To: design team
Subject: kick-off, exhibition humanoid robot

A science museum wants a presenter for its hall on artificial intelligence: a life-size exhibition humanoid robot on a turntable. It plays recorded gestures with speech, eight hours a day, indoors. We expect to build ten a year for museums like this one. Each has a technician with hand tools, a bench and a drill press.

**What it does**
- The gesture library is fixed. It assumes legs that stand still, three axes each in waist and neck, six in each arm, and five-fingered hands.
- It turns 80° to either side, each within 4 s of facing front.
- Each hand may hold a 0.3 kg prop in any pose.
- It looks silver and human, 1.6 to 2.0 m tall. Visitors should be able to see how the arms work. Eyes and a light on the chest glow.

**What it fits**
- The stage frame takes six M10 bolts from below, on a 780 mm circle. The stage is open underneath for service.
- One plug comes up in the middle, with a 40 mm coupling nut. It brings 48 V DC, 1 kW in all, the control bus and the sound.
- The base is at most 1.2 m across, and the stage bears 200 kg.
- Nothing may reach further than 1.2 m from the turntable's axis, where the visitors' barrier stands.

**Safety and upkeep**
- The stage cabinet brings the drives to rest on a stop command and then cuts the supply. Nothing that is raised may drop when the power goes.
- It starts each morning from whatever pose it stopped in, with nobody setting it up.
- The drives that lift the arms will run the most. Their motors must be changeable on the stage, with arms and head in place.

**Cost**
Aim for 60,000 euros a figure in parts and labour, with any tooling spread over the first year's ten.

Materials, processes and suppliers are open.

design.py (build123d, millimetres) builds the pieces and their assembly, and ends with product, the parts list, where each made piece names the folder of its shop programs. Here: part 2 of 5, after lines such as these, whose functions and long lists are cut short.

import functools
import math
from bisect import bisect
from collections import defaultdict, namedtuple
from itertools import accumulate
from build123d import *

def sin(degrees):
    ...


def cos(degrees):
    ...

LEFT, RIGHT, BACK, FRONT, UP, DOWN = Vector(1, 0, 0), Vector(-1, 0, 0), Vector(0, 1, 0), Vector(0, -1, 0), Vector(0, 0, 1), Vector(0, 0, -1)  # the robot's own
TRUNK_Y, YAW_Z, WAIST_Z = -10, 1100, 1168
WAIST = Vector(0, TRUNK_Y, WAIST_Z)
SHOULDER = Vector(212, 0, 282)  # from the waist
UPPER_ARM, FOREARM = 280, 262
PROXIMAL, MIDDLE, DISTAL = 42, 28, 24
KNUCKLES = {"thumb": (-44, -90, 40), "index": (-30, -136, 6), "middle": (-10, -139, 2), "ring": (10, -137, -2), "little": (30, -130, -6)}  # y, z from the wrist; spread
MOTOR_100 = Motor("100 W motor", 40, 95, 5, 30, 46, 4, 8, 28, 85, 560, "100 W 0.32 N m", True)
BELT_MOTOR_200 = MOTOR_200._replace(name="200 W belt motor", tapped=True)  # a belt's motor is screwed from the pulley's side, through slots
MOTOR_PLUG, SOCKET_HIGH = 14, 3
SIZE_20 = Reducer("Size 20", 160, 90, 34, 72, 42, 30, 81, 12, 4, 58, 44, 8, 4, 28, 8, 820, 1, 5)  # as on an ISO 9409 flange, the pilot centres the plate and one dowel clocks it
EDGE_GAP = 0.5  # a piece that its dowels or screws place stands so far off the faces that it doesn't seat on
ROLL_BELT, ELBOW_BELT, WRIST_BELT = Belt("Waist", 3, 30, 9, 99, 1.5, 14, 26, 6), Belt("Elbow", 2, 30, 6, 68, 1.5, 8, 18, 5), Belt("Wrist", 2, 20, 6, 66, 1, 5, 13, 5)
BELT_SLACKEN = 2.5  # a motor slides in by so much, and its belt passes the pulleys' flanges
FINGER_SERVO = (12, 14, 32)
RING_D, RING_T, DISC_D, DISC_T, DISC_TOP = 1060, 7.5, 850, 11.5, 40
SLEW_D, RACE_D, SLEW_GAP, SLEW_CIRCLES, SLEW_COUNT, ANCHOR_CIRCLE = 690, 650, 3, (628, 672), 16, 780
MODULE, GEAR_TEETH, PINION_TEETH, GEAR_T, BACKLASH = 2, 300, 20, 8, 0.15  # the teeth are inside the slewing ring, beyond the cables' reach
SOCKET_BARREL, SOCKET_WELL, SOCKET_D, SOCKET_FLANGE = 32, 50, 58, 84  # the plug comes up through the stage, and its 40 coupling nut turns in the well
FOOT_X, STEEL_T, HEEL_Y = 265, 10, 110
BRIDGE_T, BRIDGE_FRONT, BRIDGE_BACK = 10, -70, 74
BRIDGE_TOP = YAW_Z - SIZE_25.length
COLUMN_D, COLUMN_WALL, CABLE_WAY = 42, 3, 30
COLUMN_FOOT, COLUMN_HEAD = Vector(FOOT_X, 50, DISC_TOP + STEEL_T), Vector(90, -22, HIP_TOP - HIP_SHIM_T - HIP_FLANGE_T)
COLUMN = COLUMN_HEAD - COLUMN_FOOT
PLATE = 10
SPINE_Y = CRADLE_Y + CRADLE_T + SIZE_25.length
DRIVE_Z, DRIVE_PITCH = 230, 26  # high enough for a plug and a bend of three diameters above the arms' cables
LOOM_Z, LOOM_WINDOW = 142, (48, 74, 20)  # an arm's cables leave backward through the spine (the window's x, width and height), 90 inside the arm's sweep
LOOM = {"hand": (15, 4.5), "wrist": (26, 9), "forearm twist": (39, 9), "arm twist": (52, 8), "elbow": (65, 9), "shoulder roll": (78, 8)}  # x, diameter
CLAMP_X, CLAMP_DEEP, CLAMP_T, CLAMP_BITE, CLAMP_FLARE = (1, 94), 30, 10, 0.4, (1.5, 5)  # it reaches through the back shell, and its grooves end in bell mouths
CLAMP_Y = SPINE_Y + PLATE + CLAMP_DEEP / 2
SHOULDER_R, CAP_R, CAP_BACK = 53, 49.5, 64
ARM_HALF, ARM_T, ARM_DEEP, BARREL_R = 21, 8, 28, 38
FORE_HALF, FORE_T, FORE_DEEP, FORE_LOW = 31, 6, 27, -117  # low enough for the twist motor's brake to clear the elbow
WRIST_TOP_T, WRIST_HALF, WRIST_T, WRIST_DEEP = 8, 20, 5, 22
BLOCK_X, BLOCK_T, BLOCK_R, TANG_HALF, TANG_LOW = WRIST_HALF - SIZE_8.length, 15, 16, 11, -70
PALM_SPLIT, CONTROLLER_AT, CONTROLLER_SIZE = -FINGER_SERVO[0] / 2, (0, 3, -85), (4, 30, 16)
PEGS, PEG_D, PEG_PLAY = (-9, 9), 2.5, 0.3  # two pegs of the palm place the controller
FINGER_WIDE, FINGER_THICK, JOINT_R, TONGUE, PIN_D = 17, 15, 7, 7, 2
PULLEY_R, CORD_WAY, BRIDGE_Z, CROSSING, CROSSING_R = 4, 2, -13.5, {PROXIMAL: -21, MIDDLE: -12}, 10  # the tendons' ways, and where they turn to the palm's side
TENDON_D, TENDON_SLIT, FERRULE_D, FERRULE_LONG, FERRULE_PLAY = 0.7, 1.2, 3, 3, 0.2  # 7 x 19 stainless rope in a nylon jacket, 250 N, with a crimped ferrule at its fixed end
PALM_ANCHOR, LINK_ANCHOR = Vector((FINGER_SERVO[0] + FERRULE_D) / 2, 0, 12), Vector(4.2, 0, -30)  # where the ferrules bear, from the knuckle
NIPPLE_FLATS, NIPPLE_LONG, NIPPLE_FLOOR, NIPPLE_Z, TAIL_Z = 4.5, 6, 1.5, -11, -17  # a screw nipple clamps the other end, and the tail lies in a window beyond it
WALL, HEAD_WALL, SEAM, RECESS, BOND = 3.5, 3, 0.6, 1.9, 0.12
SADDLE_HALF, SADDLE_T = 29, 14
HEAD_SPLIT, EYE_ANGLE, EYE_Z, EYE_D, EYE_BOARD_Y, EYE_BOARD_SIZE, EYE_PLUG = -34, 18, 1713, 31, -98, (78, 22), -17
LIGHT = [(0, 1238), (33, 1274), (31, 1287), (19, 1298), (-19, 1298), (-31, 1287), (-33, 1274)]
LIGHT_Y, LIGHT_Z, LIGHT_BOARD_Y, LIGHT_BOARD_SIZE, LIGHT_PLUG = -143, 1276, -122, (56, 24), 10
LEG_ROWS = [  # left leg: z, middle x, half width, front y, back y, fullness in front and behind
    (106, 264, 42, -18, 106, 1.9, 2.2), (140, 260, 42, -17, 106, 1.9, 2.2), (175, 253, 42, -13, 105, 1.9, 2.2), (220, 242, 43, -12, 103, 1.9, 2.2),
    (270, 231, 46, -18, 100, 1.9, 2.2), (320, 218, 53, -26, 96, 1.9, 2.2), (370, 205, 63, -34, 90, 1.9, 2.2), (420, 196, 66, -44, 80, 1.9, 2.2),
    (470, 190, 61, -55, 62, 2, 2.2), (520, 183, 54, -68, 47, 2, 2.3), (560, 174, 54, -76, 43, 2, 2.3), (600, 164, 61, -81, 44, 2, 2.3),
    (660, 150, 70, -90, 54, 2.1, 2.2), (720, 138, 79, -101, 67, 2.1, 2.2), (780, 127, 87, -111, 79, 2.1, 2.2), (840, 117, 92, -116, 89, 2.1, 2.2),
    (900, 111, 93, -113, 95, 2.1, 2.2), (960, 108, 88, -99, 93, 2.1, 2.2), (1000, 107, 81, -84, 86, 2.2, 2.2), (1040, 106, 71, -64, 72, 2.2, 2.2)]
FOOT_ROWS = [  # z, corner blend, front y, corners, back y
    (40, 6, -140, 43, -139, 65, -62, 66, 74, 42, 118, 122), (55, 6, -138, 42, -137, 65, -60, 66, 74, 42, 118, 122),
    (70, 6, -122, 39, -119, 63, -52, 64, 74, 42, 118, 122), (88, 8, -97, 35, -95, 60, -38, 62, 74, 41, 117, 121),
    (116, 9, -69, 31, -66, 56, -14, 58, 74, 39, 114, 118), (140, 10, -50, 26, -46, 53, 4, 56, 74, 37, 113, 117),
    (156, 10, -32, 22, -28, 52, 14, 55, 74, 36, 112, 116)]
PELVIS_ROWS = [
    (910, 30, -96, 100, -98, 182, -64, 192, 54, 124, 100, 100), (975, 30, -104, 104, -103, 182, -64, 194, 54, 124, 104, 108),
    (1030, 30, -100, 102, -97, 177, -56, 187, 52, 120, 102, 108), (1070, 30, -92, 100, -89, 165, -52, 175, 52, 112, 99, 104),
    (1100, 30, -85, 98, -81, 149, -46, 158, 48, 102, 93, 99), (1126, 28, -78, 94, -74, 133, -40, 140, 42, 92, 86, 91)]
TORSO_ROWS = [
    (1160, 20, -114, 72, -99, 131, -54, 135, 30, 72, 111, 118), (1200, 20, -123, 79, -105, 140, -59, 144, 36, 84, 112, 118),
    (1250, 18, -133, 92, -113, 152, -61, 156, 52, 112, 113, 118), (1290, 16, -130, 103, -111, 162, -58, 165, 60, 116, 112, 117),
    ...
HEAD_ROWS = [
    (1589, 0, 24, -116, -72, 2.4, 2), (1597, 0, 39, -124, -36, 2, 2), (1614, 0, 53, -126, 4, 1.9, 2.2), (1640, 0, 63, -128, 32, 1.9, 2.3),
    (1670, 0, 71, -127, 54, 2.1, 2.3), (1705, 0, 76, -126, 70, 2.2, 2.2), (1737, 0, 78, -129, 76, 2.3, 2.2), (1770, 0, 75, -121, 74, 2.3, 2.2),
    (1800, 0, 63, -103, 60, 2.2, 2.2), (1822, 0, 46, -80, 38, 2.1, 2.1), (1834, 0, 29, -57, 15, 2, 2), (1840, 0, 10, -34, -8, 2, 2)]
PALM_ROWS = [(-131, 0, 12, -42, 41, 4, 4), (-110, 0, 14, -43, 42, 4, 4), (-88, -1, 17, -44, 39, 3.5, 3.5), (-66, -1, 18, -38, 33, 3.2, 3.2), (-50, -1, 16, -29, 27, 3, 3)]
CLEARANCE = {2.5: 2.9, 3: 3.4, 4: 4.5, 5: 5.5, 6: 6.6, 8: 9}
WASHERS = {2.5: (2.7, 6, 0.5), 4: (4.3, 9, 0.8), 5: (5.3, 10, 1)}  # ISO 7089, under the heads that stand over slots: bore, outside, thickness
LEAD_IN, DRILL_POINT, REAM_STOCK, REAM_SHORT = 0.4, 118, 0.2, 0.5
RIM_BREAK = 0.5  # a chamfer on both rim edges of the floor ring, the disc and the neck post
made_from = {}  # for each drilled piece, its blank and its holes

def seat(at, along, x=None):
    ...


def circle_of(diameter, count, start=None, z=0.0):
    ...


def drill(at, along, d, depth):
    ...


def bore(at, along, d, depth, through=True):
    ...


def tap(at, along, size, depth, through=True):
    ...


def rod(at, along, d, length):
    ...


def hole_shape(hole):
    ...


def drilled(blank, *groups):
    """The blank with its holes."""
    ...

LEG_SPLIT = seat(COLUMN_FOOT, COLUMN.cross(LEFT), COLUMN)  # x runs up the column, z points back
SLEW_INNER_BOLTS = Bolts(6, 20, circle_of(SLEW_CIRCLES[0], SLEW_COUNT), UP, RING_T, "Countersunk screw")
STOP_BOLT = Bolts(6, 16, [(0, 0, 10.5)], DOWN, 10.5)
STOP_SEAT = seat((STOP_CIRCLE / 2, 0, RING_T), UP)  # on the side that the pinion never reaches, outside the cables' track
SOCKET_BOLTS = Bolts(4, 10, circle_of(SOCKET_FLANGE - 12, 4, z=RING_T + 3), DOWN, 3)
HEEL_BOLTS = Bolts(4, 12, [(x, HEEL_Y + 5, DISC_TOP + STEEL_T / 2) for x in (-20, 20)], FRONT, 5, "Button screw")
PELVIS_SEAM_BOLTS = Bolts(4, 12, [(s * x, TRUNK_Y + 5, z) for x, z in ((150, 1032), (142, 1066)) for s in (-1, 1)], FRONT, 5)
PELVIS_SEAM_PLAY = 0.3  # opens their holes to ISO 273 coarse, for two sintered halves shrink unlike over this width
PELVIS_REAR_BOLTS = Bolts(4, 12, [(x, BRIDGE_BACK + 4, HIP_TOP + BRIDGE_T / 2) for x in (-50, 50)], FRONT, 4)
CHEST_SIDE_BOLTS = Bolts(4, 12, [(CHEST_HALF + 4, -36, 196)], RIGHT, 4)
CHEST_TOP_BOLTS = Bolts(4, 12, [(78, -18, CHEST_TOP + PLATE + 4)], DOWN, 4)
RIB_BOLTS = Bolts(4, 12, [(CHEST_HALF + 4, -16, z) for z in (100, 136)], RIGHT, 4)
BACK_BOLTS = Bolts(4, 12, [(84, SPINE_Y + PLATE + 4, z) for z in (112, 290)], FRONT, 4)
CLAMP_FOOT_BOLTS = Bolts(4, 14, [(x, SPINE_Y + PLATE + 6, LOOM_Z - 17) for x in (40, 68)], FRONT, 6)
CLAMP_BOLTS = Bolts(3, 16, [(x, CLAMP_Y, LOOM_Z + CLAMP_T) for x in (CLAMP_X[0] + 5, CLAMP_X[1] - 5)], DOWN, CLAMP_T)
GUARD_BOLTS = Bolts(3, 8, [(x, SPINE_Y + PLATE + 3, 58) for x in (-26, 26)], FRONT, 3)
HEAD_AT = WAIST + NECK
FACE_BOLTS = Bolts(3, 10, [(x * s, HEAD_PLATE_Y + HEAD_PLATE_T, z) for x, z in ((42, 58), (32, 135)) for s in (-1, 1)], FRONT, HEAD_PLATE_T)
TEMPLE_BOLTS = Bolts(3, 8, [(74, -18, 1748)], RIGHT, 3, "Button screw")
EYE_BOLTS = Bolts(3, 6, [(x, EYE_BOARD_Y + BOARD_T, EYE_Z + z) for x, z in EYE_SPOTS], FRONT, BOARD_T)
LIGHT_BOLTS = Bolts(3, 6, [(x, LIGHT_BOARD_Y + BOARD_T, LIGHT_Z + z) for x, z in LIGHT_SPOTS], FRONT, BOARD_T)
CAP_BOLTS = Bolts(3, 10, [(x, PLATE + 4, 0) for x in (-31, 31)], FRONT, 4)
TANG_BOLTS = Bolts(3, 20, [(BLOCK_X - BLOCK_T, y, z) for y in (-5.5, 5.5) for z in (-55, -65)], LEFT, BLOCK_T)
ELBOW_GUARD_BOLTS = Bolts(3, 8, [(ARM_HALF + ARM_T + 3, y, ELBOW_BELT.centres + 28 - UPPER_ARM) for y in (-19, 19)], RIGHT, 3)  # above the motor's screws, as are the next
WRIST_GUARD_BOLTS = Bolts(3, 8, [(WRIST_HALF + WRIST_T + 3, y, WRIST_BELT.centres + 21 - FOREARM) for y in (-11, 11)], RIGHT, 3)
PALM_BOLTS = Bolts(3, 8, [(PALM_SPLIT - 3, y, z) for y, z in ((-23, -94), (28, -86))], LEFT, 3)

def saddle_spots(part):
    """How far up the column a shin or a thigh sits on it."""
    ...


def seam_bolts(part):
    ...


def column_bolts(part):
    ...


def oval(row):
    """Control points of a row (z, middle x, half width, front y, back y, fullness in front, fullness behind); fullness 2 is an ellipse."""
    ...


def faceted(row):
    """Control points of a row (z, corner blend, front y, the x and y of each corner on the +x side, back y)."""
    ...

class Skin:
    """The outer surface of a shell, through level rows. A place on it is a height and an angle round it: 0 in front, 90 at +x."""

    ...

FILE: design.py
def flipped(rungs, upright=False):
    """The same rungs on the other side of the front."""
    return [(-r[0], *r[1:]) for r in rungs[::-1]] if upright else [(r[0], -r[2], -r[1], *r[3:]) for r in rungs]


def both(rungs):
    """Upright rungs from the front outward, continued on the other side."""
    return flipped(rungs[1:], True) + list(rungs)


def centred(rungs):
    """Rungs (z, half angle) as rungs that lie evenly about the front."""
    return [(r[0], -r[1], *r[1:]) for r in rungs]


# ---------------------------------------------------------------- shells
LEG, FOOT, PELVIS = Skin(oval, LEG_ROWS, 48), Skin(faceted, FOOT_ROWS, 20), Skin(faceted, PELVIS_ROWS, 12)
TORSO, HEAD, PALM = Skin(faceted, TORSO_ROWS, 26), Skin(oval, HEAD_ROWS, 24), Skin(oval, PALM_ROWS, 11)
FAR = 700


def side_view(x):
    return Plane.YZ.offset(x)


def front_view(y):
    return Plane.XZ.offset(-y)


def plan_view(z):
    return Plane.XY.offset(z)


def prism(view, outline, length):
    """The outline, drawn in that view and drawn out toward its viewer."""
    return Solid.extrude(Face(Wire.make_polygon([view.from_local_coords(p) for p in outline])), view.z_dir * length)


def symmetric(half):
    return [*half, *((-x, y) for x, y in half[::-1] if x)]


def block(x0, x1, y0, y1, z0, z1):
    return Solid.make_box(abs(x1 - x0), abs(y1 - y0), abs(z1 - z0), Plane((min(x0, x1), min(y0, y1), min(z0, z1))))


def beyond(plane, gap=0.0):
    """All that lies in front of a plane."""
    return Solid.make_box(6 * FAR, 6 * FAR, 3 * FAR, Plane(plane.from_local_coords((-3 * FAR, -3 * FAR, gap)), plane.x_dir, plane.z_dir))


def turned(profile, plane=Plane.XY):
    """A body of revolution from (radius, height) corners."""
    return Solid.revolve(Face(Wire.make_polygon([plane.from_local_coords((r, 0, z)) for r, z in profile])), 360, Axis(plane.origin, plane.z_dir))


def within(skin, shapes, wall=WALL):
    """Bosses and ribs, ended in the middle of the shell's wall."""
    return [solid for shape in shapes for solid in (shape & skin.body(wall / 2, skin in (TORSO, HEAD))).solids()]


def recess(skin, rungs, upright=False, floor=-RECESS):
    return skin.panel(rungs, floor, 7, upright=upright)


def inset(skin, rungs, upright=False, floor=-RECESS):
    """A thin panel that is bonded to the floor of its recess."""
    with BuildPart() as piece:
        add(skin.panel(rungs, floor + BOND, floor + 1.6, upright=upright, margin=0.5))
    return piece.part


def other_side(left):
    with BuildPart() as right:
        add(left)
        mirror(about=Plane.YZ, mode=Mode.REPLACE)
    return right.part


def pair(bolts):
    return bolts, bolts.mirrored()


THIGH_PANEL = [(696, 2, 12), (705, -10, 24), (725, -16, 33), (760, -18, 42), (820, -17, 46), (870, -11, 44), (905, -2, 39), (925, 10, 33), (934, 18, 27)]
THIGH_FIELD, THIGH_FLOOR = [(694, -22, 38), (740, -22, 40), (790, -18, 40), (836, -14, 36)], -0.5  # the inset is cut from this patch
INSET_AT, INSET_LEAN, INSET_BOWL, INSET_NECK = (9, 742), 5, (33, 40), [(26, 0), (11, 85)]  # a half ellipse, and a tapered neck above its shoulders
THIGH_SIDE = [(750, 92, 108), (775, 82, 116), (830, 70, 120), (880, 64, 122), (916, 62, 120), (938, 84, 112)]
HIP_BLEND = [(-24, 938, 1000), (0, 966, 1020), (26, 990, 1040), (52, 972, 1046), (86, 944, 1050)]
THIGH_GROOVE = [(846, 14.5, 16), (880, 16.5, 18), (918, 20, 21.5)]
KNEE_CAP = centred([(565, 19, 7), (582, 29, 9), (610, 38, 9), (640, 29, 7), (658, 19, 5)])
KNEE_TRIM = both([(0, 529, 561), (24, 533, 562), (46, 545, 594), (61, 557, 592), (77, 571, 579)])
KNEE_RIM = both([(0, 518, 527), (24, 522, 531), (46, 533, 543), (61, 544, 555), (80, 561, 571)])
KNEE_DISC = [(0, -3), (21, -3), (21, 3), (18, 6), (15, 6), (14, 4.5), (12, 4.5), (10, 8), (0, 9)]
KNEE_LINK = [(586, 60, 70), (596, 66, 76), (608, 73, 83)]
GREAVE = both([(0, 487, 522), (14, 486, 523), (25, 448, 526), (38, 416, 532), (60, 374, 548), (84, 336, 564), (104, 326, 570, 0.5)])  # laps over the shin
CALF_INSET = [(413, 57, 64), (425, 52, 69), (470, 42, 61), (511, 35, 47)]
SHIN_INSET = [(160, 33, 45), (225, 18, 31), (290, 15, 34), (335, 20, 44), (368, 26, 56), (408, 31, 36)]
SHIN_PLATE = centred([(160, 24, 1), (220, 14, 3), (290, 11, 3), (350, 18, 3.5), (420, 25, 4), (455, 23, 4), (480, 14, 4)])
KNEE_SPLIT = seat((0, -68, 514), (0, -0.8, 1))
GROIN = seat((30, 0, 920), (-0.72, 0, 1))
ANKLE_TRIM = [(-84, 76), (-66, 65), (6, 62), (22, 50), (84, 49), (84, 98), (58, 96), (22, 91), (-14, 94), (-44, 106), (-62, 100)]  # seen from the side, as is the collar
ANKLE_COLLAR = [(-42, 111), (-13, 99), (22, 96), (58, 101), (100, 104), (100, 150), (-12, 150), (-26, 128)]
INSTEP_PLATES = [symmetric([(27, 118), (25, 136), (16, 151)]), symmetric([(34, 74), (31, 92), (27, 110)])]  # seen from the front
FOOT_TOP = [(-30, 170), (-20, 152), (12, 130), (36, 119), (62, 123), (88, 136), (130, 128), (130, 170)]
SOLE_WELT = [(-128, 42), (-128, 55), (-97, 78), (-88, 75), (-68, 62), (4, 59), (17, 49), (17, 42)]
HEEL_DISC, HEEL_DISC_AT = [(0, -3), (15, -3), (15, 2), (12, 5), (0, 6)], (131, 73)
PELVIS_PLATE = centred([(914, 18), (924, 21.5), (945, 25), (985, 31), (1040, 39), (1096, 50)])
PELVIS_LAND = 1.2  # the plate's bevel ends so high, not in a feather edge
CROTCH, CROTCH_HALF, CROTCH_WALL = [(-34, 926), (-10, 860), (56, 860), (90, 904), (90, 926)], 15, 2.5  # seen from the side
PELVIS_FACET = [(32, 982, 992), (41, 988, 1036), (50, 1003, 1080), (57, 1018, 1062), (64, 1031, 1039)]
PELVIS_TOP = symmetric([(0, 1097), (106, 1097), (128, 1121), (220, 1121), (220, 1140), (0, 1140)])
PELVIS_SPLIT = seat((0, TRUNK_Y, 0), BACK)
CHEST_EDGE = [(0, 1236), (32, 1268), (70, 1285), (115, 1301), (140, 1326), (180, 1346)]
RIB_EDGE = [(0, 1215), (26, 1240), (53, 1265), (99, 1280), (122, 1299), (144, 1321), (180, 1338)]
RIB_ARCH = symmetric([(0, 1196), (50, 1193), (84, 1181), (106, 1166), (200, 1166), (200, 1150), (0, 1150)])
WING = [(3, 1200, 1211), (12, 1200, 1234), (25, 1201, 1258), (35, 1209, 1267), (44, 1230, 1274), (55, 1263, 1294), (65, 1290, 1315), (78, 1314, 1325)]
VENTS = [(1251, 56, 92), (1239, 45, 84), (1227, 35, 73), (1215, 26, 60)]  # z, from x, to x
RIB_DISC = [(0, -3), (26, -3), (26, 3), (23, 6), (19, 6), (18, 2.5), (15, 2.5), (14, 7), (9, 9), (8, 6.5), (0, 6.5)]
RIB_DISC_AT, RIB_SLOT, RIB_STUD, RIB_STUD_AT = (58, 1209), (22, 4), [(0, -3), (7, -3), (7, 4), (5.5, 6), (2.5, 6), (2.5, 4), (0, 4)], (71, 1198)
RIB_PAD = [(1178, 52, 62), (1192, 47, 69), (1208, 44, 70), (1228, 49, 69), (1243, 55, 64)]
RIB_PLATE = [(1240, 58, 65), (1258, 61, 71), (1276, 66, 70)]
LAPEL, LAPEL_DEEP = [(1404, 16, 18.5), (1450, 21, 34), (1488, 23, 43), (1508, 36, 46)], 4.5
THROAT = centred([(1384, 6, 3), (1410, 13, 6), (1450, 19, 9), (1480, 20, 10), (1502, 13, 5)])
BREAST_GROOVE = centred([(1305, 5), (1340, 3), (1374, 1)])
EMBLEM_Z, EMBLEM = 1418, [(31, 42, 10), (24, 33, 13), (17, 23, 16)]  # half width, half height, how far it stands out
EMBLEM_BOSS = [(0, 12), (11, 12), (11, 14), (9, 18), (5, 20.5), (0, 21)]
VISOR = both([(0, 1696, 1738), (14, 1686, 1738), (32, 1693, 1736), (48, 1707, 1732), (66, 1714, 1729), (84, 1716, 1727)])
GOGGLES = symmetric([(4, 1702), (23, 1691), (42, 1693), (63, 1717), (63, 1728), (26, 1733)])  # seen from the front
GOGGLES_HIGH, GOGGLES_RIM = 5, (2.5, 2)  # the rim's width and height
BROW = both([(0, 1741, 1790), (30, 1740, 1786), (60, 1734, 1774), (84, 1731, 1760)])
NOSE = centred([(1657, 7, 6), (1663, 11, 17), (1670, 10, 21), (1682, 7, 15), (1693, 4, 9)])
NOSE_WING = [(1658, 5, 12, 3), (1663, 5, 16, 9), (1669, 5, 15, 9), (1677, 4, 10, 4)]
UPPER_LIP = both([(0, 1639, 1651, 8), (7, 1639, 1651, 7), (16, 1638.5, 1646, 4), (24, 1638, 1642, 1)])
LOWER_LIP = both([(0, 1624, 1637.5, 7), (10, 1626, 1637.5, 6), (22, 1633, 1637, 1)])
CHIN = centred([(1597, 14, 1), (1605, 19, 4), (1618, 13, 1)])
CHEEK = [(1612, 41, 53, 0.6), (1635, 37, 58, 2), (1663, 38, 67, 3), (1684, 50, 76, 2.5), (1699, 68, 80, 0.6)]
JAW_VENT, JAW_VENT_DEEP = [(1615, 58, 84), (1636, 64, 88), (1656, 71, 86), (1662, 75, 82)], 1.4
JAW_RIBS = [[(1617, 65, 68.5), (1636, 69.5, 72.5), (1657, 76, 78.5)], *([(z, angle, 83), (z + 2.5, angle + 0.5, 83.5)] for z, angle in ((1621, 67.5), (1628, 69), (1635, 71), (1642, 72.5)))]
HEAD_OPENING = [(-80, 1580), (-72, 1603), (-14, 1623), (90, 1640), (90, 1580)]
NAPE_Y, NAPE_D = -30, 97  # an upright bore blunts the opening's inner lip
EAR_AT, EAR, EAR_BOSS = (100, 1696), (15, 29), [(0, 5), (5, 5), (5, 8), (3, 10), (0, 10)]


def inset_outline(margin=0.0):
    """The thigh inset's outline, drawn out through the surface."""
    touching = LEG.facing(*INSET_AT)
    with BuildPart() as cutter:
        with BuildSketch(Plane(touching.origin, touching.x_dir * cos(INSET_LEAN) + touching.y_dir * sin(INSET_LEAN), touching.z_dir)):
            Ellipse(INSET_BOWL[0] - margin, INSET_BOWL[1] - margin)
            with Locations((0, -margin)):
                Rectangle(FAR, FAR, align=(Align.CENTER, Align.MIN), mode=Mode.SUBTRACT)
            Polygon(*symmetric([(x - margin, y - margin) for x, y in INSET_NECK]), align=None)
        extrude(amount=30, both=True)
    return cutter.part


@functools.cache
def leg_shell():
    with BuildPart() as shell:
        add(LEG.body())
        add([LEG.panel(GREAVE, -1.8, 2, 2, True), LEG.panel(THIGH_SIDE, -1.5, 3, 5)])
        add([LEG.panel(THIGH_PANEL, -1.5, 2, 3), LEG.panel(KNEE_CAP, -1.5, 8, 15), LEG.panel(KNEE_RIM, -1.5, 3, 2.5, True), LEG.panel(SHIN_PLATE, -1.5, 4, 8)])
        add([LEG.panel(rungs, -1.2, 3.5, 2) for rungs in (KNEE_LINK, flipped(KNEE_LINK))])
        add([turned(KNEE_DISC, LEG.facing(angle, 618)) for angle in (-86, 86)])
        add([recess(LEG, THIGH_FIELD, floor=THIGH_FLOOR) & inset_outline(), LEG.panel(HIP_BLEND, 1, -RECESS, 18, True), recess(LEG, THIGH_GROOVE, floor=0.6), recess(LEG, KNEE_TRIM, True)], mode=Mode.SUBTRACT)
        add([recess(LEG, rungs) for outer in (CALF_INSET, SHIN_INSET) for rungs in (outer, flipped(outer))], mode=Mode.SUBTRACT)
        add(LEG.body(WALL), mode=Mode.SUBTRACT)
        add(beyond(GROIN, -2), mode=Mode.SUBTRACT)
    return shell.part


@functools.cache
def leg_section(part):
    """A thigh or a shin with the two saddles that sit on the column."""
    saddles = [Solid.make_box(SADDLE_T, 2 * SADDLE_HALF + 12, 400, Plane(LEG_SPLIT.from_local_coords((s - SADDLE_T / 2, -SADDLE_HALF - 6, -200)), LEG_SPLIT.x_dir, LEG_SPLIT.z_dir)) for s in saddle_spots(part)]
    with BuildPart() as section:
        add(leg_shell())
        add(beyond(KNEE_SPLIT.reverse() if part == "thigh" else KNEE_SPLIT, -SEAM / 2), mode=Mode.SUBTRACT)
        add(within(LEG, [saddle - rod(COLUMN_FOOT, COLUMN, COLUMN_D, COLUMN.length) for saddle in saddles], 1.5 * WALL))
    return section.part


def leg_half(part, rear):
    bolts = seam_bolts(part)
    with BuildPart() as half:
        add(leg_section(part))
        add(beyond(LEG_SPLIT.reverse() if rear else LEG_SPLIT), mode=Mode.SUBTRACT)
        add(bolts.wells() + column_bolts(part).wells() if rear else bolts.insert_holes(), mode=Mode.SUBTRACT)
    return half.part


@functools.cache
def make_thigh_front_left():
    return leg_half("thigh", False)


@functools.cache
def make_thigh_rear_left():
    return leg_half("thigh", True)


@functools.cache
def make_shin_front_left():
    return leg_half("shin", False)


@functools.cache
def make_shin_rear_left():
    return leg_half("shin", True)


@functools.cache
def make_thigh_inset_left():
    with BuildPart() as piece:
        add(inset(LEG, THIGH_FIELD, floor=THIGH_FLOOR))
        add(inset_outline(0.5), mode=Mode.INTERSECT)
    return piece.part


def knee_trim(way):
    with BuildPart() as half:
        add(inset(LEG, KNEE_TRIM, True, 0.07 - RECESS))
        add(beyond(seat(LEG.at(0, 545), -way), -0.1), mode=Mode.SUBTRACT)
    return half.part


@functools.cache
def make_outer_knee_trim_left():
    return knee_trim(LEFT)


@functools.cache
def make_inner_knee_trim_left():
    return knee_trim(RIGHT)


@functools.cache
def make_outer_calf_inset_left():
    return inset(LEG, CALF_INSET)


@functools.cache
def make_inner_calf_inset_left():
    return inset(LEG, flipped(CALF_INSET))


@functools.cache
def make_outer_shin_inset_left():
    return inset(LEG, SHIN_INSET)


@functools.cache
def make_inner_shin_inset_left():
    return inset(LEG, flipped(SHIN_INSET))


@functools.cache
def make_ankle_trim_left():
    with BuildPart() as trim:
        with BuildSketch(side_view(20)):
            Polygon(*ANKLE_TRIM, align=None)
            offset(amount=-0.6, kind=Kind.INTERSECTION)
        extrude(amount=70)
        with BuildSketch(FOOT.facing(*HEEL_DISC_AT)):
            Circle(HEEL_DISC[1][0] + 0.6)
        extrude(amount=10, both=True, mode=Mode.SUBTRACT)
        add(FOOT.body(0.3), mode=Mode.INTERSECT)
        add(FOOT.body(RECESS).moved(Pos(BOND, 0, 0)), mode=Mode.SUBTRACT)
    return trim.part


def make_foot_shell():
    with BuildPart() as shell:
        add(FOOT.body())
        add([prism(side_view(x), outline, 70) & FOOT.body(-3) for outline in (ANKLE_COLLAR, SOLE_WELT) for x in (-90, 20)])
        add([prism(front_view(-20), outline, 130) & FOOT.body(-3) for outline in INSTEP_PLATES])
        add([prism(side_view(x), ANKLE_TRIM, 70) - FOOT.body(RECESS) for x in (-90, 20)], mode=Mode.SUBTRACT)
        add([turned(HEEL_DISC, FOOT.facing(side * HEEL_DISC_AT[0], HEEL_DISC_AT[1])) for side in (-1, 1)])
        add(FOOT.body(WALL), mode=Mode.SUBTRACT)
        add(prism(side_view(-100), FOOT_TOP, 200), mode=Mode.SUBTRACT)
        add(block(-28, 28, HEEL_Y, HEEL_Y + 9.5, DISC_TOP, DISC_TOP + 14))
        add([rod(p, BACK, 8.2, 20) for p in HEEL_BOLTS.at(0)] + [rod(p, FRONT, CLEARANCE[4], 7) for p in HEEL_BOLTS.at(-1)], mode=Mode.SUBTRACT)
    return shell.part


def pelvis_half(rear, bosses, holes):
    with BuildPart() as half:
        add(PELVIS.body())
        if not rear:
            add([PELVIS.panel(rungs, -1.5, 4, 16, True) for rungs in (PELVIS_FACET, flipped(PELVIS_FACET, True))])
        add(PELVIS.body(WALL), mode=Mode.SUBTRACT)
        add(beyond(PELVIS_SPLIT.reverse() if rear else PELVIS_SPLIT, -SEAM / 2), mode=Mode.SUBTRACT)
        add([beyond(GROIN.reverse(), -2), beyond(GROIN.reverse(), -2).mirror(Plane.YZ), prism(front_view(200), PELVIS_TOP, 400)], mode=Mode.SUBTRACT)
        if rear:  # room for the roll drive to swing and dip
            add(prism(side_view(-200), [(10, 1130), (34, 1078), (200, 1078), (200, 1130)], 400), mode=Mode.SUBTRACT)
        add(within(PELVIS, bosses))
        add(holes, mode=Mode.SUBTRACT)
    return half.part


def make_pelvis_front():
    lips = [block(s * 32, s * 44, -120, BRIDGE_FRONT + 7, BRIDGE_TOP, BRIDGE_TOP + 6) for s in (-1, 1)]  # they rest on the hip bridge
    return pelvis_half(False, lips + PELVIS_SEAM_BOLTS.posts(), PELVIS_SEAM_BOLTS.insert_holes())


def make_pelvis_rear():
    return pelvis_half(True, PELVIS_REAR_BOLTS.bosses() + PELVIS_SEAM_BOLTS.bosses(), PELVIS_REAR_BOLTS.wells() + PELVIS_SEAM_BOLTS.wells(wider=PELVIS_SEAM_PLAY))


def make_pelvis_plate():
    with BuildPart() as plate:
        add(PELVIS.panel(PELVIS_PLATE, -1.5, 9, 15, land=PELVIS_LAND))
        add(PELVIS.body().moved(Pos(0, -BOND)), mode=Mode.SUBTRACT)
    return plate.part


def make_crotch_cover():
    """A hollow keel between the thighs, bonded by its tail into the pelvis."""
    tail, top = CROTCH[-1]
    with BuildPart() as cover:
        with BuildSketch(side_view(0)) as outline:
            Polygon(*CROTCH, align=None)
            fillet(outline.vertices().filter_by(lambda v: v.Y < top), 20)
        extrude(amount=CROTCH_HALF, both=True)
        offset(amount=-CROTCH_WALL, openings=cover.faces().sort_by(Axis.Z)[-1])
        add(block(-CROTCH_HALF, CROTCH_HALF, tail - 1, tail + 30, top - 14, top) & PELVIS.body(WALL).moved(Pos(0, -BOND)))
    return cover.part


@functools.cache
def torso_shell():
    shoulder = WAIST + SHOULDER
    with BuildPart() as shell:
        add(TORSO.body())
        add(TORSO.body(WALL, True), mode=Mode.SUBTRACT)
        with BuildSketch(side_view(0)):
            with Locations((shoulder.Y, shoulder.Z - 12)):
                SlotCenterToCenter(24, SIZE_20.flange + 8, rotation=90)
        extrude(amount=200, both=True, mode=Mode.SUBTRACT)
        with BuildSketch(plan_view(1490)):
            with Locations((0, HEAD_AT.Y + 2)):
                RectangleRounded(104, 112, 40)
        extrude(amount=60, mode=Mode.SUBTRACT)
        add(prism(front_view(200), RIB_ARCH, 400), mode=Mode.SUBTRACT)
    return shell.part


def shell_bolts(*sets):
    """Both sides' screws of the chest frame, in the shells' coordinates."""
    return [b.on(Plane(WAIST)) for bolts in sets for b in pair(bolts)]


def light_outline(grow):
    return [(x * (1 + grow / 33), LIGHT_Z + (z - LIGHT_Z) * (1 + grow / 27)) for x, z in LIGHT]


def make_chest_shell():
    fixings = shell_bolts(CHEST_SIDE_BOLTS, CHEST_TOP_BOLTS)
    with BuildPart() as shell:
        add(torso_shell())
        add(prism(front_view(TRUNK_Y - SEAM / 2), symmetric([*CHEST_EDGE, (180, 1600), (0, 1600)]), 200), mode=Mode.INTERSECT)
        add(TORSO.panel(THROAT, -1.5, 8, 14))
        add([TORSO.panel(rungs, -LAPEL_DEEP - 2.5, -WALL / 2, margin=-2.5) for rungs in (LAPEL, flipped(LAPEL))])
        add([recess(TORSO, BREAST_GROOVE), *(recess(TORSO, rungs, floor=-LAPEL_DEEP) for rungs in (LAPEL, flipped(LAPEL)))], mode=Mode.SUBTRACT)
        for step, (wide, high, proud) in enumerate(EMBLEM):
            with BuildSketch(TORSO.facing(0, EMBLEM_Z).offset(-1)):
                with Locations((0, -4 * step)):
                    Ellipse(wide, high)
            extrude(amount=proud + 1)
            with BuildSketch(TORSO.facing(0, EMBLEM_Z).offset(proud)):
                with Locations((0, -4 * step)):
                    Ellipse(wide - 3.5, high - 3.5)
            extrude(amount=-3, mode=Mode.SUBTRACT)
        add(turned(EMBLEM_BOSS, Plane(TORSO.facing(0, EMBLEM_Z).location * Pos(0, -4 * step))))
        add(prism(front_view(LIGHT_BOARD_Y), light_outline(3.5), LIGHT_BOARD_Y - LIGHT_Y))
        add(block(-30, 30, LIGHT_BOARD_Y, LIGHT_BOARD_Y + 5, LIGHT_Z - 13, LIGHT_Z + 13), mode=Mode.SUBTRACT)
        add([prism(front_view(LIGHT_Y + 3), light_outline(0.3), 20), block(-17, 17, -160, -100, LIGHT_Z - 12, LIGHT_Z + 13), *LIGHT_BOLTS.insert_holes()], mode=Mode.SUBTRACT)
        add(within(TORSO, [boss for bolts in fixings for boss in bolts.bosses()]))
        add([well for bolts in fixings for well in bolts.wells()], mode=Mode.SUBTRACT)
    return shell.part


def make_light_lens():
    with BuildPart() as lens:
        add(prism(front_view(LIGHT_Y + 3), LIGHT, 10))
        chamfer(lens.faces().sort_by(Axis.Y)[0].edges(), 3)
    return lens.part


def make_rib_shell():
    fixings = shell_bolts(RIB_BOLTS)
    with BuildPart() as shell:
        add(torso_shell())
        add(prism(front_view(TRUNK_Y - SEAM / 2), symmetric([*RIB_EDGE, (180, 1100), (0, 1100)]), 200), mode=Mode.INTERSECT)
        add([TORSO.panel(rungs, -1.5, 7, 5, True) for rungs in (WING, flipped(WING, True))])
        add([TORSO.panel(rungs, -1.5, 4, 3) for rungs in (RIB_PLATE, flipped(RIB_PLATE))])
        add([TORSO.panel(rungs, -1.8, 2, 3) for rungs in (RIB_PAD, flipped(RIB_PAD))])
        for side in (-1, 1):
            disc, stud = (TORSO.facing(side * angle, z) for angle, z in (RIB_DISC_AT, RIB_STUD_AT))
            add([turned(RIB_DISC, disc), turned(RIB_STUD, stud)])
            with BuildSketch(disc.offset(5)):
                SlotOverall(*RIB_SLOT, rotation=side * 35)
            extrude(amount=10, mode=Mode.SUBTRACT)
        add([prism(front_view(-80), [(s * (a + 3), z + 3), (s * (b + 2), z + 3), (s * (b - 3), z - 3), (s * (a - 2), z - 3)], 80) for z, a, b in VENTS for s in (-1, 1)], mode=Mode.SUBTRACT)
        add(within(TORSO, [boss for bolts in fixings for boss in bolts.bosses()]))
        add([well for bolts in fixings for well in bolts.wells()], mode=Mode.SUBTRACT)
    return shell.part


def make_back_shell():
    fixings = shell_bolts(BACK_BOLTS)
    with BuildPart() as shell:
        add(torso_shell())
        add(beyond(PELVIS_SPLIT.reverse(), -SEAM / 2), mode=Mode.SUBTRACT)
        with BuildSketch(front_view(100)):  # both cable clamps stand in this window; the cables' plugs pass it as the shell goes on
            with Locations((0, WAIST_Z + LOOM_Z)):
                RectangleRounded(2 * CLAMP_X[1] + 3, 2 * CLAMP_T + 3, 2)
        extrude(amount=-40, mode=Mode.SUBTRACT)
        with BuildSketch(front_view(100)):  # vents behind the drives
            with Locations((0, WAIST_Z + DRIVE_Z)):
                with GridLocations(0, 14, 1, 6):
                    SlotOverall(120, 5)
        extrude(amount=-40, mode=Mode.SUBTRACT)
        add(within(TORSO, [boss for bolts in fixings for boss in bolts.bosses()]))
        add([well for bolts in fixings for well in bolts.wells()], mode=Mode.SUBTRACT)
    return shell.part


def make_belt_guard():
    base, r, deep, wall = front_view(SPINE_Y + PLATE), 20, 22.4, 1.8
    with BuildPart() as guard:
        with BuildSketch(base):
            with Locations((0, GUARD_BOLTS.heads[0][2])):
                SlotCenterToCenter(2 * GUARD_BOLTS.heads[1][0], 11)
        extrude(amount=-GUARD_BOLTS.grip)
        for inside, mode in ((0, Mode.ADD), (wall, Mode.SUBTRACT)):
            with BuildSketch(base):
                with Locations((0, ROLL_BELT.centres / 2)):
                    SlotCenterToCenter(ROLL_BELT.centres, 2 * (r - inside), rotation=90)
            extrude(amount=inside - deep, mode=mode)
        _, outside, thick = WASHERS[BELT_MOTOR_200.screw]
        with BuildSketch(base):  # the rim bridges the washers of the motor's lower screws, over their whole travel
            with Locations((0, ROLL_BELT.centres - BELT_MOTOR_200.circle / 2 * sin(45))):
                Rectangle(BELT_MOTOR_200.flange, outside + 2 * BELT_SLACKEN)
        extrude(amount=-thick - EDGE_GAP, mode=Mode.SUBTRACT)
        add([hole_shape(hole) for hole in GUARD_BOLTS.clear()], mode=Mode.SUBTRACT)
    return guard.part


def arm_guard(belt, low, r, rim, top, bolts, half):
    """A clear cover over an arm's belt, from x = rim to top, with its lower pulley at z = low. Its foot stands above the motor, and its rim bridges the motor's screws."""
    x, y, z = bolts.heads[-1]
    face, wall = x - bolts.grip, 2
    with BuildPart() as guard:
        add([block(face, x, -y - 4.5, y + 4.5, z - 4.5, z + 4.5), block(face, rim + 10, -half, half, low + belt.centres + r - 4, z + 4.5)])
        for inside, mode in ((0, Mode.ADD), (wall, Mode.SUBTRACT)):
            with BuildSketch(side_view(rim)):
                with Locations((0, low + belt.centres / 2)):
                    SlotCenterToCenter(belt.centres, 2 * (r - inside), rotation=90)
            extrude(amount=top - rim - inside, mode=mode)
        add([hole_shape(hole) for hole in bolts.clear()], mode=Mode.SUBTRACT)
    return guard.part


def make_elbow_guard():
    with BuildPart() as guard:
        add(arm_guard(ELBOW_BELT, -UPPER_ARM, 15.5, ARM_HALF + ARM_T + 5.5, 55, ELBOW_GUARD_BOLTS, 11))
        add(block(ARM_HALF + ARM_T, FORE_HALF + FORE_T + 1.5, -20, 20, -UPPER_ARM - 20, 36 - UPPER_ARM), mode=Mode.SUBTRACT)  # the forearm swings here
    return guard.part


def make_wrist_guard():
    return arm_guard(WRIST_BELT, -FOREARM, 12, WRIST_HALF + WRIST_T + 3.5, 46, WRIST_GUARD_BOLTS, 7)


def clamp_jaw(y, high):
    """Half of the clamp that takes the pull of an arm's cables, with its middle at y."""
    end, (wider, long) = CLAMP_DEEP / 2, CLAMP_FLARE
    with BuildPart() as jaw:
        add(block(*CLAMP_X, y - end, y + end, LOOM_Z, LOOM_Z + high))
        for x, d in LOOM.values():
            r = (d - CLAMP_BITE) / 2
            add(turned([(0, -end), (r + wider, -end), (r, long - end), (r, end - long), (r + wider, end), (0, end)], seat((x, y, LOOM_Z), BACK, LEFT)), mode=Mode.SUBTRACT)
    return jaw.part


@functools.cache
def make_cable_clamp_left():
    inner, outer = CLAMP_FOOT_BOLTS.at(0)
    with BuildPart() as clamp:
        add(clamp_jaw(CLAMP_Y, -CLAMP_T))
        add(block(inner.X - 7, outer.X + 7, SPINE_Y + PLATE, inner.Y, LOOM_Z - CLAMP_T + 1, inner.Z - 7))
        add(CLAMP_BOLTS.insert_holes() + [hole_shape(hole) for hole in CLAMP_FOOT_BOLTS.clear()], mode=Mode.SUBTRACT)
    return clamp.part


def make_clamp_cap():  # about its own middle, since it serves both sides
    with BuildPart() as cap:
        add(clamp_jaw(0, CLAMP_T))
        add([hole_shape(hole) for hole in CLAMP_BOLTS.on(Plane(FRONT * CLAMP_Y)).clear()], mode=Mode.SUBTRACT)
    return cap.part


@functools.cache
def head_shell():
    with BuildPart() as shell:
        add(HEAD.body())
        add(HEAD.body(HEAD_WALL, True) - block(-99, 99, -200, 200, 1500, 1594), mode=Mode.SUBTRACT)
        add(prism(side_view(-100), HEAD_OPENING, 200), mode=Mode.SUBTRACT)
    return shell.part


def eye_seat(side):
    return HEAD.facing(side * EYE_ANGLE, EYE_Z)


def goggles(play=0.0):
    with BuildPart() as frame:
        with BuildSketch(front_view(-80)) as outline:
            Polygon(*GOGGLES, align=None)
            fillet(outline.vertices(), 7)
            if play:
                offset(amount=play)
        extrude(amount=70)
    return frame.part


def make_face_shell():
    fixings = FACE_BOLTS.on(Plane(HEAD_AT)), EYE_BOLTS
    temple = Vector(TEMPLE_BOLTS.at(TEMPLE_BOLTS.grip)[0])
    with BuildPart() as face:
        add(head_shell())
        add(beyond(seat((0, HEAD_SPLIT, 1700), BACK), -SEAM / 2), mode=Mode.SUBTRACT)
        add([HEAD.panel(BROW, -1.5, 2.5, 4, True), (goggles() & HEAD.body(-GOGGLES_HIGH - GOGGLES_RIM[1])) - HEAD.body(HEAD_WALL / 2, True), HEAD.panel(CHIN, -1.5, 4, 12)])
        add(goggles(-GOGGLES_RIM[0]) - HEAD.body(-GOGGLES_HIGH), mode=Mode.SUBTRACT)
        add([HEAD.panel(rungs, -1.8, 9, 5) for rungs in (NOSE_WING, flipped(NOSE_WING))])
        add([HEAD.panel(NOSE, -1.2, 20, 9), *(HEAD.panel(rungs, -1, 3, 20) for rungs in (CHEEK, flipped(CHEEK)))])
        add([HEAD.panel(UPPER_LIP, -1.5, 8, 4, True), HEAD.panel(LOWER_LIP, -1.5, 7, 4, True)])
        add([recess(HEAD, rungs, floor=-JAW_VENT_DEEP) for rungs in (JAW_VENT, flipped(JAW_VENT))], mode=Mode.SUBTRACT)
        for k, rib in enumerate(JAW_RIBS):  # one along the vent, and lower ones across it
            add([HEAD.panel(rungs, *((-1.9, 0.2) if k else (-2.2, 0.8))) for rungs in (rib, flipped(rib))])
        add(within(HEAD, [post for bolts in fixings for post in bolts.posts()], HEAD_WALL))
        for side in (-1, 1):  # tabs for the skull's screws
            add(within(HEAD, [block(side * (temple.X - 8), side * 90, HEAD_SPLIT - 12, HEAD_SPLIT - 1, temple.Z - 6, temple.Z + 6)], HEAD_WALL))
            add(block(side * (temple.X - 8), side * temple.X, HEAD_SPLIT - 3, temple.Y + 6, temple.Z - 6, temple.Z + 6))
            add(turned([(0, -8), (EYE_D / 2 - 3, -8), (EYE_D / 2 - 3, -0.8), (EYE_D / 2 + 0.25, -0.8), (EYE_D / 2 + 0.25, 12), (0, 12)], eye_seat(side)), mode=Mode.SUBTRACT)
        add([hole for bolts in (*fixings, *pair(TEMPLE_BOLTS)) for hole in bolts.insert_holes()], mode=Mode.SUBTRACT)
    return face.part

def make_skull():
    with BuildPart() as skull:
        add(head_shell())
        add(beyond(seat((0, HEAD_SPLIT, 1700), FRONT), -SEAM / 2), mode=Mode.SUBTRACT)
        add(rod((0, NAPE_Y, HEAD_OPENING[0][1]), UP, NAPE_D, 60), mode=Mode.SUBTRACT)
        for side in (-1, 1):
            ear = HEAD.facing(side * EAR_AT[0], EAR_AT[1])
            with BuildSketch(ear.offset(-2.6)):
                Ellipse(*EAR)
            with BuildSketch(ear.offset(9)):
                Ellipse(EAR[0] - 2, EAR[1] - 3)
            loft()
            with BuildSketch(ear.offset(9)):
                Ellipse(EAR[0] - 7, EAR[1] - 11)
            extrude(amount=-3, mode=Mode.SUBTRACT)
            add(turned(EAR_BOSS, ear))
        add(within(HEAD, [boss for bolts in pair(TEMPLE_BOLTS) for boss in bolts.bosses(20)], HEAD_WALL))
        add([well for bolts in pair(TEMPLE_BOLTS) for well in bolts.wells(20)], mode=Mode.SUBTRACT)
    return skull.part


def make_visor():
    with BuildPart() as visor:
        add(HEAD.panel(VISOR, -1.5, 3.6, 0, True))
        add(HEAD.body().moved(Pos(0, -BOND)), mode=Mode.SUBTRACT)
        add(goggles(0.4), mode=Mode.SUBTRACT)
        add(HEAD.panel(NOSE, -2.5, 25, 0, margin=-0.9), mode=Mode.SUBTRACT)
        add([rod(eye_seat(side).offset(-6).origin, eye_seat(side).z_dir, EYE_D + 1.2, 20) for side in (-1, 1)], mode=Mode.SUBTRACT)
    return visor.part


EYE_LENS = [(0, 0), (EYE_D / 2, 0), (EYE_D / 2, 3), (EYE_D / 2 - 2, 5), (0, 5)]


def make_eye_lens():
    return revolved(EYE_LENS)


def make_shoulder_cap():
    r, wall = CAP_R, 2.5
    with BuildPart() as cap:
        with BuildSketch(Plane.XY):
            with BuildLine():
                Polyline((22, CAP_BACK), (22, CAP_BACK - wall))
                EllipticalCenterArc((22, PLATE + 16), r - wall - 22, CAP_BACK - wall - PLATE - 16, start_angle=0, arc_size=90)
                Polyline((r - wall, PLATE + 16), (r - wall, PLATE), (r, PLATE), (r, PLATE + 16))
                EllipticalCenterArc((22, PLATE + 16), r - 22, CAP_BACK - PLATE - 16, start_angle=0, arc_size=90)
            make_face()
        revolve(axis=Axis.Y)
        add([block(s * 26, s * (r - 1), PLATE, PLATE + CAP_BOLTS.grip, -7, 7) for s in (-1, 1)])
        with BuildSketch(front_view(PLATE + CAP_BOLTS.grip)):  # the motor passes, with its plug
            RectangleRounded(MOTOR_100.flange + 2, MOTOR_100.flange + 2, 2)
            RectangleRounded(20, MOTOR_100.flange / 2 + SOCKET_HIGH + MOTOR_PLUG + 1, 2, align=(Align.CENTER, Align.MAX))
        extrude(amount=-CAP_BACK, mode=Mode.SUBTRACT)
        add(CAP_BOLTS.wells(CAP_BACK), mode=Mode.SUBTRACT)
    return cap.part


# ---------------------------------------------------------------- hand: the palm looks to -x, the thumb to the front
PALM_WAYS = [  # y, y, z, z
    (-17, 22, -108.5, -92), (8, 19, -78, -66),  # bays for the fingers' plugs and the supply's
    (-29, -14, -108.5, -98), (14, 29, -99, -92), (-22, -14, -82, -58), (-24, -20, -78, -70), (-17, -11, -94, -78), (13, 18, -80, 0)]  # the leads' ways
KNUCKLE_NOTCH, THUMB_LIP = 10.5, 16  # half a notch's width, so that neighbours run into each other; the wall over the thumb's servo ends square, so far from its knuckle
NIPPLE_SEAT = seat((0, 0, NIPPLE_Z), RIGHT, UP)


def ferrule_pocket(anchor, way):
    """Round under the ferrule, and open along way to lay it in."""
    r, long = (FERRULE_D + FERRULE_PLAY) / 2, FERRULE_LONG + FERRULE_PLAY
    axis = anchor + way * FERRULE_PLAY / 2
    return rod(axis, UP, 2 * r, long) + block(axis.X, axis.X + 6 * way.X, -r, r, axis.Z, axis.Z + long)


def knuckle_seat(finger):
    y, z, spread = KNUCKLES[finger]
    return seat((0, y, z), (0, sin(spread), cos(spread)), LEFT)


@functools.cache
def palm_body():
    with BuildPart() as notches:
        add([knuckle_seat(finger).location * block(-30, 30, -KNUCKLE_NOTCH - 6 * (finger == "index"), KNUCKLE_NOTCH + 6 * (finger == "little"), -40, 8.5) for finger in KNUCKLES])
        add(block(-30, BLOCK_X, -TANG_HALF - 0.2, TANG_HALF + 0.2, TANG_LOW - 0.2, 0))
    with BuildPart() as body:
        add(PALM.body())
        add(notches.part, mode=Mode.SUBTRACT)
    return body.part


@functools.cache
def make_palm_left():
    thick, wide, long = FINGER_SERVO
    _, y, z = CONTROLLER_AT
    with BuildPart() as pockets:
        for at in (knuckle_seat(finger).location for finger in KNUCKLES):
            add([at * block(-9, thick / 2, -wide / 2 - 0.15, wide / 2 + 0.15, 0, long + 0.15), at * block(-9, thick / 2, -wide / 2 - 1.15, wide / 2 + 1.15, 19.85, 24.15), at * block(-9, 2, -2, 2, long, long + 5)])
            add([at * block(0, PALM_ANCHOR.X + TENDON_D, -TENDON_SLIT / 2, TENDON_SLIT / 2, 0, PALM_ANCHOR.Z), at * ferrule_pocket(PALM_ANCHOR, RIGHT)])  # the servo shuts the ferrule in
        add(block(-9, PALM_SPLIT + CONTROLLER_SIZE[0], y - CONTROLLER_SIZE[1] / 2 - 0.2, y + CONTROLLER_SIZE[1] / 2 + 0.2, z - CONTROLLER_SIZE[2] / 2 - 0.2, z + CONTROLLER_SIZE[2] / 2 + 0.2))
        add([block(-9, 2, *way) for way in PALM_WAYS])
        add(knuckle_seat("thumb").location * block(-9, thick / 2, -wide, 0, 0, THUMB_LIP))
        add(TANG_BOLTS.insert_holes() + PALM_BOLTS.insert_holes())
    with BuildPart() as palm:
        add(palm_body())
        add(beyond(seat((PALM_SPLIT, 0, 0), RIGHT)), mode=Mode.SUBTRACT)
        add(pockets.part, mode=Mode.SUBTRACT)
        add([turned(stepped([(PEG_D, 0.5, CONTROLLER_SIZE[0] + 1)]), seat((PALM_SPLIT, y + along, z), LEFT)) for along in PEGS])
    return palm.part


@functools.cache
def make_palm_cover_left():
    with BuildPart() as cover:
        add(palm_body())
        add(beyond(seat((PALM_SPLIT, 0, 0), LEFT)), mode=Mode.SUBTRACT)
        add(PALM_BOLTS.wells(20), mode=Mode.SUBTRACT)
    return cover.part


def finger_link(length, first=False, last=False):
    """A phalanx, hanging from its joint at the origin: a tongue above or a socket for the servo's lever, and a fork below or the tip."""
    start, end = -JOINT_R - (1.5 if first else 0.8), -length + (0 if last else JOINT_R + 1)
    with BuildPart() as link:
        for z, shrink in ((start, 1), ((start + end) / 2, 0), (end, 5 if last else 1)):
            with BuildSketch(plan_view(z)):
                RectangleRounded(FINGER_THICK - shrink, FINGER_WIDE - shrink / 2 - 2 * last * (z == end), 4.6)
        loft()
        if last:
            fillet(link.faces().sort_by(Axis.Z)[0].edges(), 3.5)
        else:
            with BuildSketch(front_view(0)):
                with Locations((0, -length + JOINT_R / 2 + 1)):
                    SlotCenterToCenter(JOINT_R + 2, 2 * JOINT_R - 2, rotation=90)
            extrude(amount=FINGER_WIDE / 2 - 0.5, both=True)
            add(block(-20, 20, -TONGUE / 2 - 0.3, TONGUE / 2 + 0.3, -length - 20, -length + JOINT_R), mode=Mode.SUBTRACT)
            add(prism(front_view(20), [(-6, end - 0.5), (-9, end + 2.5), (-9, end - 0.5)], 40), mode=Mode.SUBTRACT)
        if first:
            add(block(-3.1, 3.1, -2.9, 2.9, -19, 0), mode=Mode.SUBTRACT)
        else:
            with BuildSketch(front_view(0)):
                with Locations((0, -JOINT_R / 2 - 1)):
                    SlotCenterToCenter(JOINT_R + 2, 2 * JOINT_R - 2, rotation=90)
            extrude(amount=TONGUE / 2, both=True)
        with BuildSketch(front_view(0)) as groove:  # a groove down the back, under a bridge; it sinks to the palm's side of the next joint
            floor = [(PULLEY_R, 5 - length), (20, 5 - length)] if last else [(PULLEY_R, CROSSING[length]), (-1.5 * PULLEY_R, -length), (20, -length)]
            Polygon((20, 0), (PULLEY_R, 0), *floor, align=None)
            if not last:
                fillet(groove.vertices().sort_by_distance(floor[0])[0], CROSSING_R)
            with Locations((PULLEY_R + CORD_WAY - 0.2, BRIDGE_Z)):
                Rectangle(20, 3, align=(Align.MIN, Align.CENTER), mode=Mode.SUBTRACT)
            if not first:  # the tongue's middle is a pulley, and the tendon goes under it to its nipple
                with Locations((0, -PULLEY_R - CORD_WAY)):
                    Rectangle(40, 20, align=(Align.CENTER, Align.MIN))
                Rectangle(CORD_WAY, -NIPPLE_Z, align=(Align.CENTER, Align.MAX))
                Circle(PULLEY_R, mode=Mode.SUBTRACT)
                Polygon((TENDON_D, NIPPLE_Z), (-20, NIPPLE_Z), (-20, TAIL_Z), (-3, TAIL_Z), (TENDON_D, TAIL_Z + 2), align=None)
        extrude(amount=CORD_WAY / 2, both=True, mode=Mode.SUBTRACT)
        if first:  # the next tendon's ferrule bears on a slit wall across the groove
            add(block(LINK_ANCHOR.X - 2, FINGER_THICK / 2 - 1, -CORD_WAY, CORD_WAY, end, LINK_ANCHOR.Z))
            add([ferrule_pocket(LINK_ANCHOR, LEFT), block(LINK_ANCHOR.X - TENDON_SLIT / 2, 20, -TENDON_SLIT / 2, TENDON_SLIT / 2, end, LINK_ANCHOR.Z)], mode=Mode.SUBTRACT)
        else:
            with BuildSketch(NIPPLE_SEAT.offset(-NIPPLE_FLOOR)):
                RegularPolygon(NIPPLE_FLATS / 2 + BOND, 6, major_radius=False, rotation=30)
            extrude(amount=FINGER_THICK, mode=Mode.SUBTRACT)
    pins = [] if last else bore((0, -FINGER_WIDE / 2, -length), BACK, PIN_D, FINGER_WIDE)
    pins += bore((0, -FINGER_WIDE / 2, -15), BACK, PIN_D, FINGER_WIDE) if first else drill((0, -TONGUE / 2, 0), BACK, PIN_D + 0.35, TONGUE)
    return drilled(link.part, pins)


def make_proximal_link():
    return finger_link(PROXIMAL, first=True)


def make_middle_link():
    return finger_link(MIDDLE)


def make_finger_tip():
    return finger_link(DISTAL, last=True)


def make_thigh_front_right():
    return other_side(make_thigh_front_left())


def make_thigh_rear_right():
    return other_side(make_thigh_rear_left())


def make_shin_front_right():
    return other_side(make_shin_front_left())


def make_shin_rear_right():
    return other_side(make_shin_rear_left())


def make_thigh_inset_right():
    return other_side(make_thigh_inset_left())


def make_outer_knee_trim_right():
    return other_side(make_outer_knee_trim_left())


def make_inner_knee_trim_right():
    return other_side(make_inner_knee_trim_left())


def make_outer_calf_inset_right():
    return other_side(make_outer_calf_inset_left())


def make_inner_calf_inset_right():
    return other_side(make_inner_calf_inset_left())


def make_outer_shin_inset_right():
    return other_side(make_outer_shin_inset_left())


def make_inner_shin_inset_right():
    return other_side(make_inner_shin_inset_left())


def make_ankle_trim_right():
    return other_side(make_ankle_trim_left())


def make_cable_clamp_right():
    return other_side(make_cable_clamp_left())


def make_palm_right():
    return other_side(make_palm_left())


def make_palm_cover_right():
    return other_side(make_palm_cover_left())


# ---------------------------------------------------------------- frame: plates
def plate(view, thickness, outline=None, corner=0, rounds=(), windows=()):
    """A plate on a view: an outline with rounded corners, round ends (x, y, radius), and windows (x, y, width, height, corner)."""
    with BuildPart() as blank:
        with BuildSketch(view) as sketch:
            if outline:
                with BuildLine():
                    Polyline(*(outline if sum(p[0] * q[1] - q[0] * p[1] for p, q in zip(outline, outline[1:] + outline[:1])) > 0 else outline[::-1]), close=True)
                make_face()
            for x, y, r in rounds:
                with Locations((x, y)):
                    Circle(r)
            if corner:
                fillet(sketch.vertices().filter_by(lambda v: is_corner(sketch.edges(), v)), corner)
            for x, y, w, h, r in windows:
                with Locations((x, y)):
                    if w == h == 2 * r:
                        Circle(r, mode=Mode.SUBTRACT)
                    elif math.isclose(w, 2 * r):
                        SlotOverall(h, w, rotation=90, mode=Mode.SUBTRACT)
                    else:
                        RectangleRounded(w, h, r, mode=Mode.SUBTRACT)
        extrude(amount=abs(thickness), dir=view.z_dir * math.copysign(1, thickness))
    return blank.part


def is_corner(edges, vertex):
    ways = [e.tangent_at(t) for e in edges for t in (0, 1) if (e.position_at(t) - Vector(vertex)).length < 1e-4]
    return len(ways) == 2 and abs(ways[0].dot(ways[1])) < 0.9999


def oblong(x0, x1, y0, y1):
    return [(x0, y0), (x1, y0), (x1, y1), (x0, y1)]


def opening(x, y, d):
    return x, y, d, d, d / 2


def revolved(profile, plane=Plane.XY):
    """A turned piece from (radius, height) corners."""
    with BuildPart() as piece:
        with BuildSketch(Plane(plane.origin, plane.x_dir, -plane.y_dir)):
            with BuildLine():
                Polyline(*profile, close=True)
            make_face()
        revolve(axis=Axis(plane.origin, plane.z_dir))
    return piece.part


def stepped(steps, bore_d=0, lead=LEAD_IN):
    """Profile of a shaft from (diameter, from, to) steps, with lead-ins at both ends."""
    corners = [(d / 2, z) for d, *ends in steps for z in ends]
    (r0, z0), (r1, z1) = corners[0], corners[-1]
    inside = [(bore_d / 2 + lead, z1), (bore_d / 2, z1 - lead), (bore_d / 2, z0 + lead), (bore_d / 2 + lead, z0)] if bore_d else [(0, z1), (0, z0)]
    return [(r0 - lead, z0), (r0, z0 + lead), *corners[1:-1], (r1, z1 - lead), (r1 - lead, z1), *inside]


def gear_outline(teeth, inside=False):
    """Involute teeth of 20 degrees, one of them on +x; or the hole of an internal gear, with a gap there."""
    pitch, backlash = MODULE * teeth / 2, -BACKLASH if inside else BACKLASH
    base, root, tip = pitch * cos(20), pitch - (1 if inside else 1.25) * MODULE, pitch + (1.25 if inside else 1) * MODULE
    involute = lambda r: math.degrees(math.sqrt(max(r, base) ** 2 / base ** 2 - 1) - math.acos(min(base / r, 1)))
    half = lambda r: 90 / teeth - math.degrees(backlash / 2 / pitch) + involute(pitch) - involute(r)
    polar = lambda r, a: Vector(r * cos(a), r * sin(a))
    edges = []
    for k in range(teeth):
        a = 360 * k / teeth
        for s in (-1, 1):
            flank = [polar(r, a + s * half(r)) for r in (max(base, root), pitch, tip)]
            edges.append(Edge.make_three_point_arc(*flank) if base > root else Edge.make_line(flank[0], flank[2]))
            if base > root:
                edges.append(Edge.make_line(polar(root, a + s * half(root)), flank[0]))
        edges += [Edge.make_line(polar(tip, a - half(tip)), polar(tip, a + half(tip))), Edge.make_line(polar(root, a + half(root)), polar(root, a + 360 / teeth - half(root)))]
    return Face(Wire(edges))


def rim_broken(piece):
    """A round, drilled plate with both edges of its rim chamfered."""
    with BuildPart() as dressed:
        add(piece)
        chamfer(dressed.edges().filter_by(GeomType.CIRCLE).group_by(SortBy.RADIUS)[-1], RIM_BREAK)
    made_from[id(dressed.part)] = made_from[id(piece)]
    return dressed.part


def make_floor_ring():
    windows = [opening(p.X, p.Y, 76) for p in circle_of(524, 16)]  # outside the cables' track; the teeth are gauged and greased through them, from under the stage
    blank = plate(Plane.XY, RING_T, rounds=[(0, 0, RING_D / 2)], windows=[*windows, opening(0, 0, SOCKET_WELL)])
    anchors = [hole for p in circle_of(ANCHOR_CIRCLE, 6, 0, RING_T) for hole in tap(p, DOWN, 10, RING_T)]  # six M10 from the stage frame
    return rim_broken(drilled(blank, SLEW_INNER_BOLTS.clear(), SOCKET_BOLTS.tapped(RING_T), STOP_BOLT.on(STOP_SEAT).tapped(RING_T), anchors))
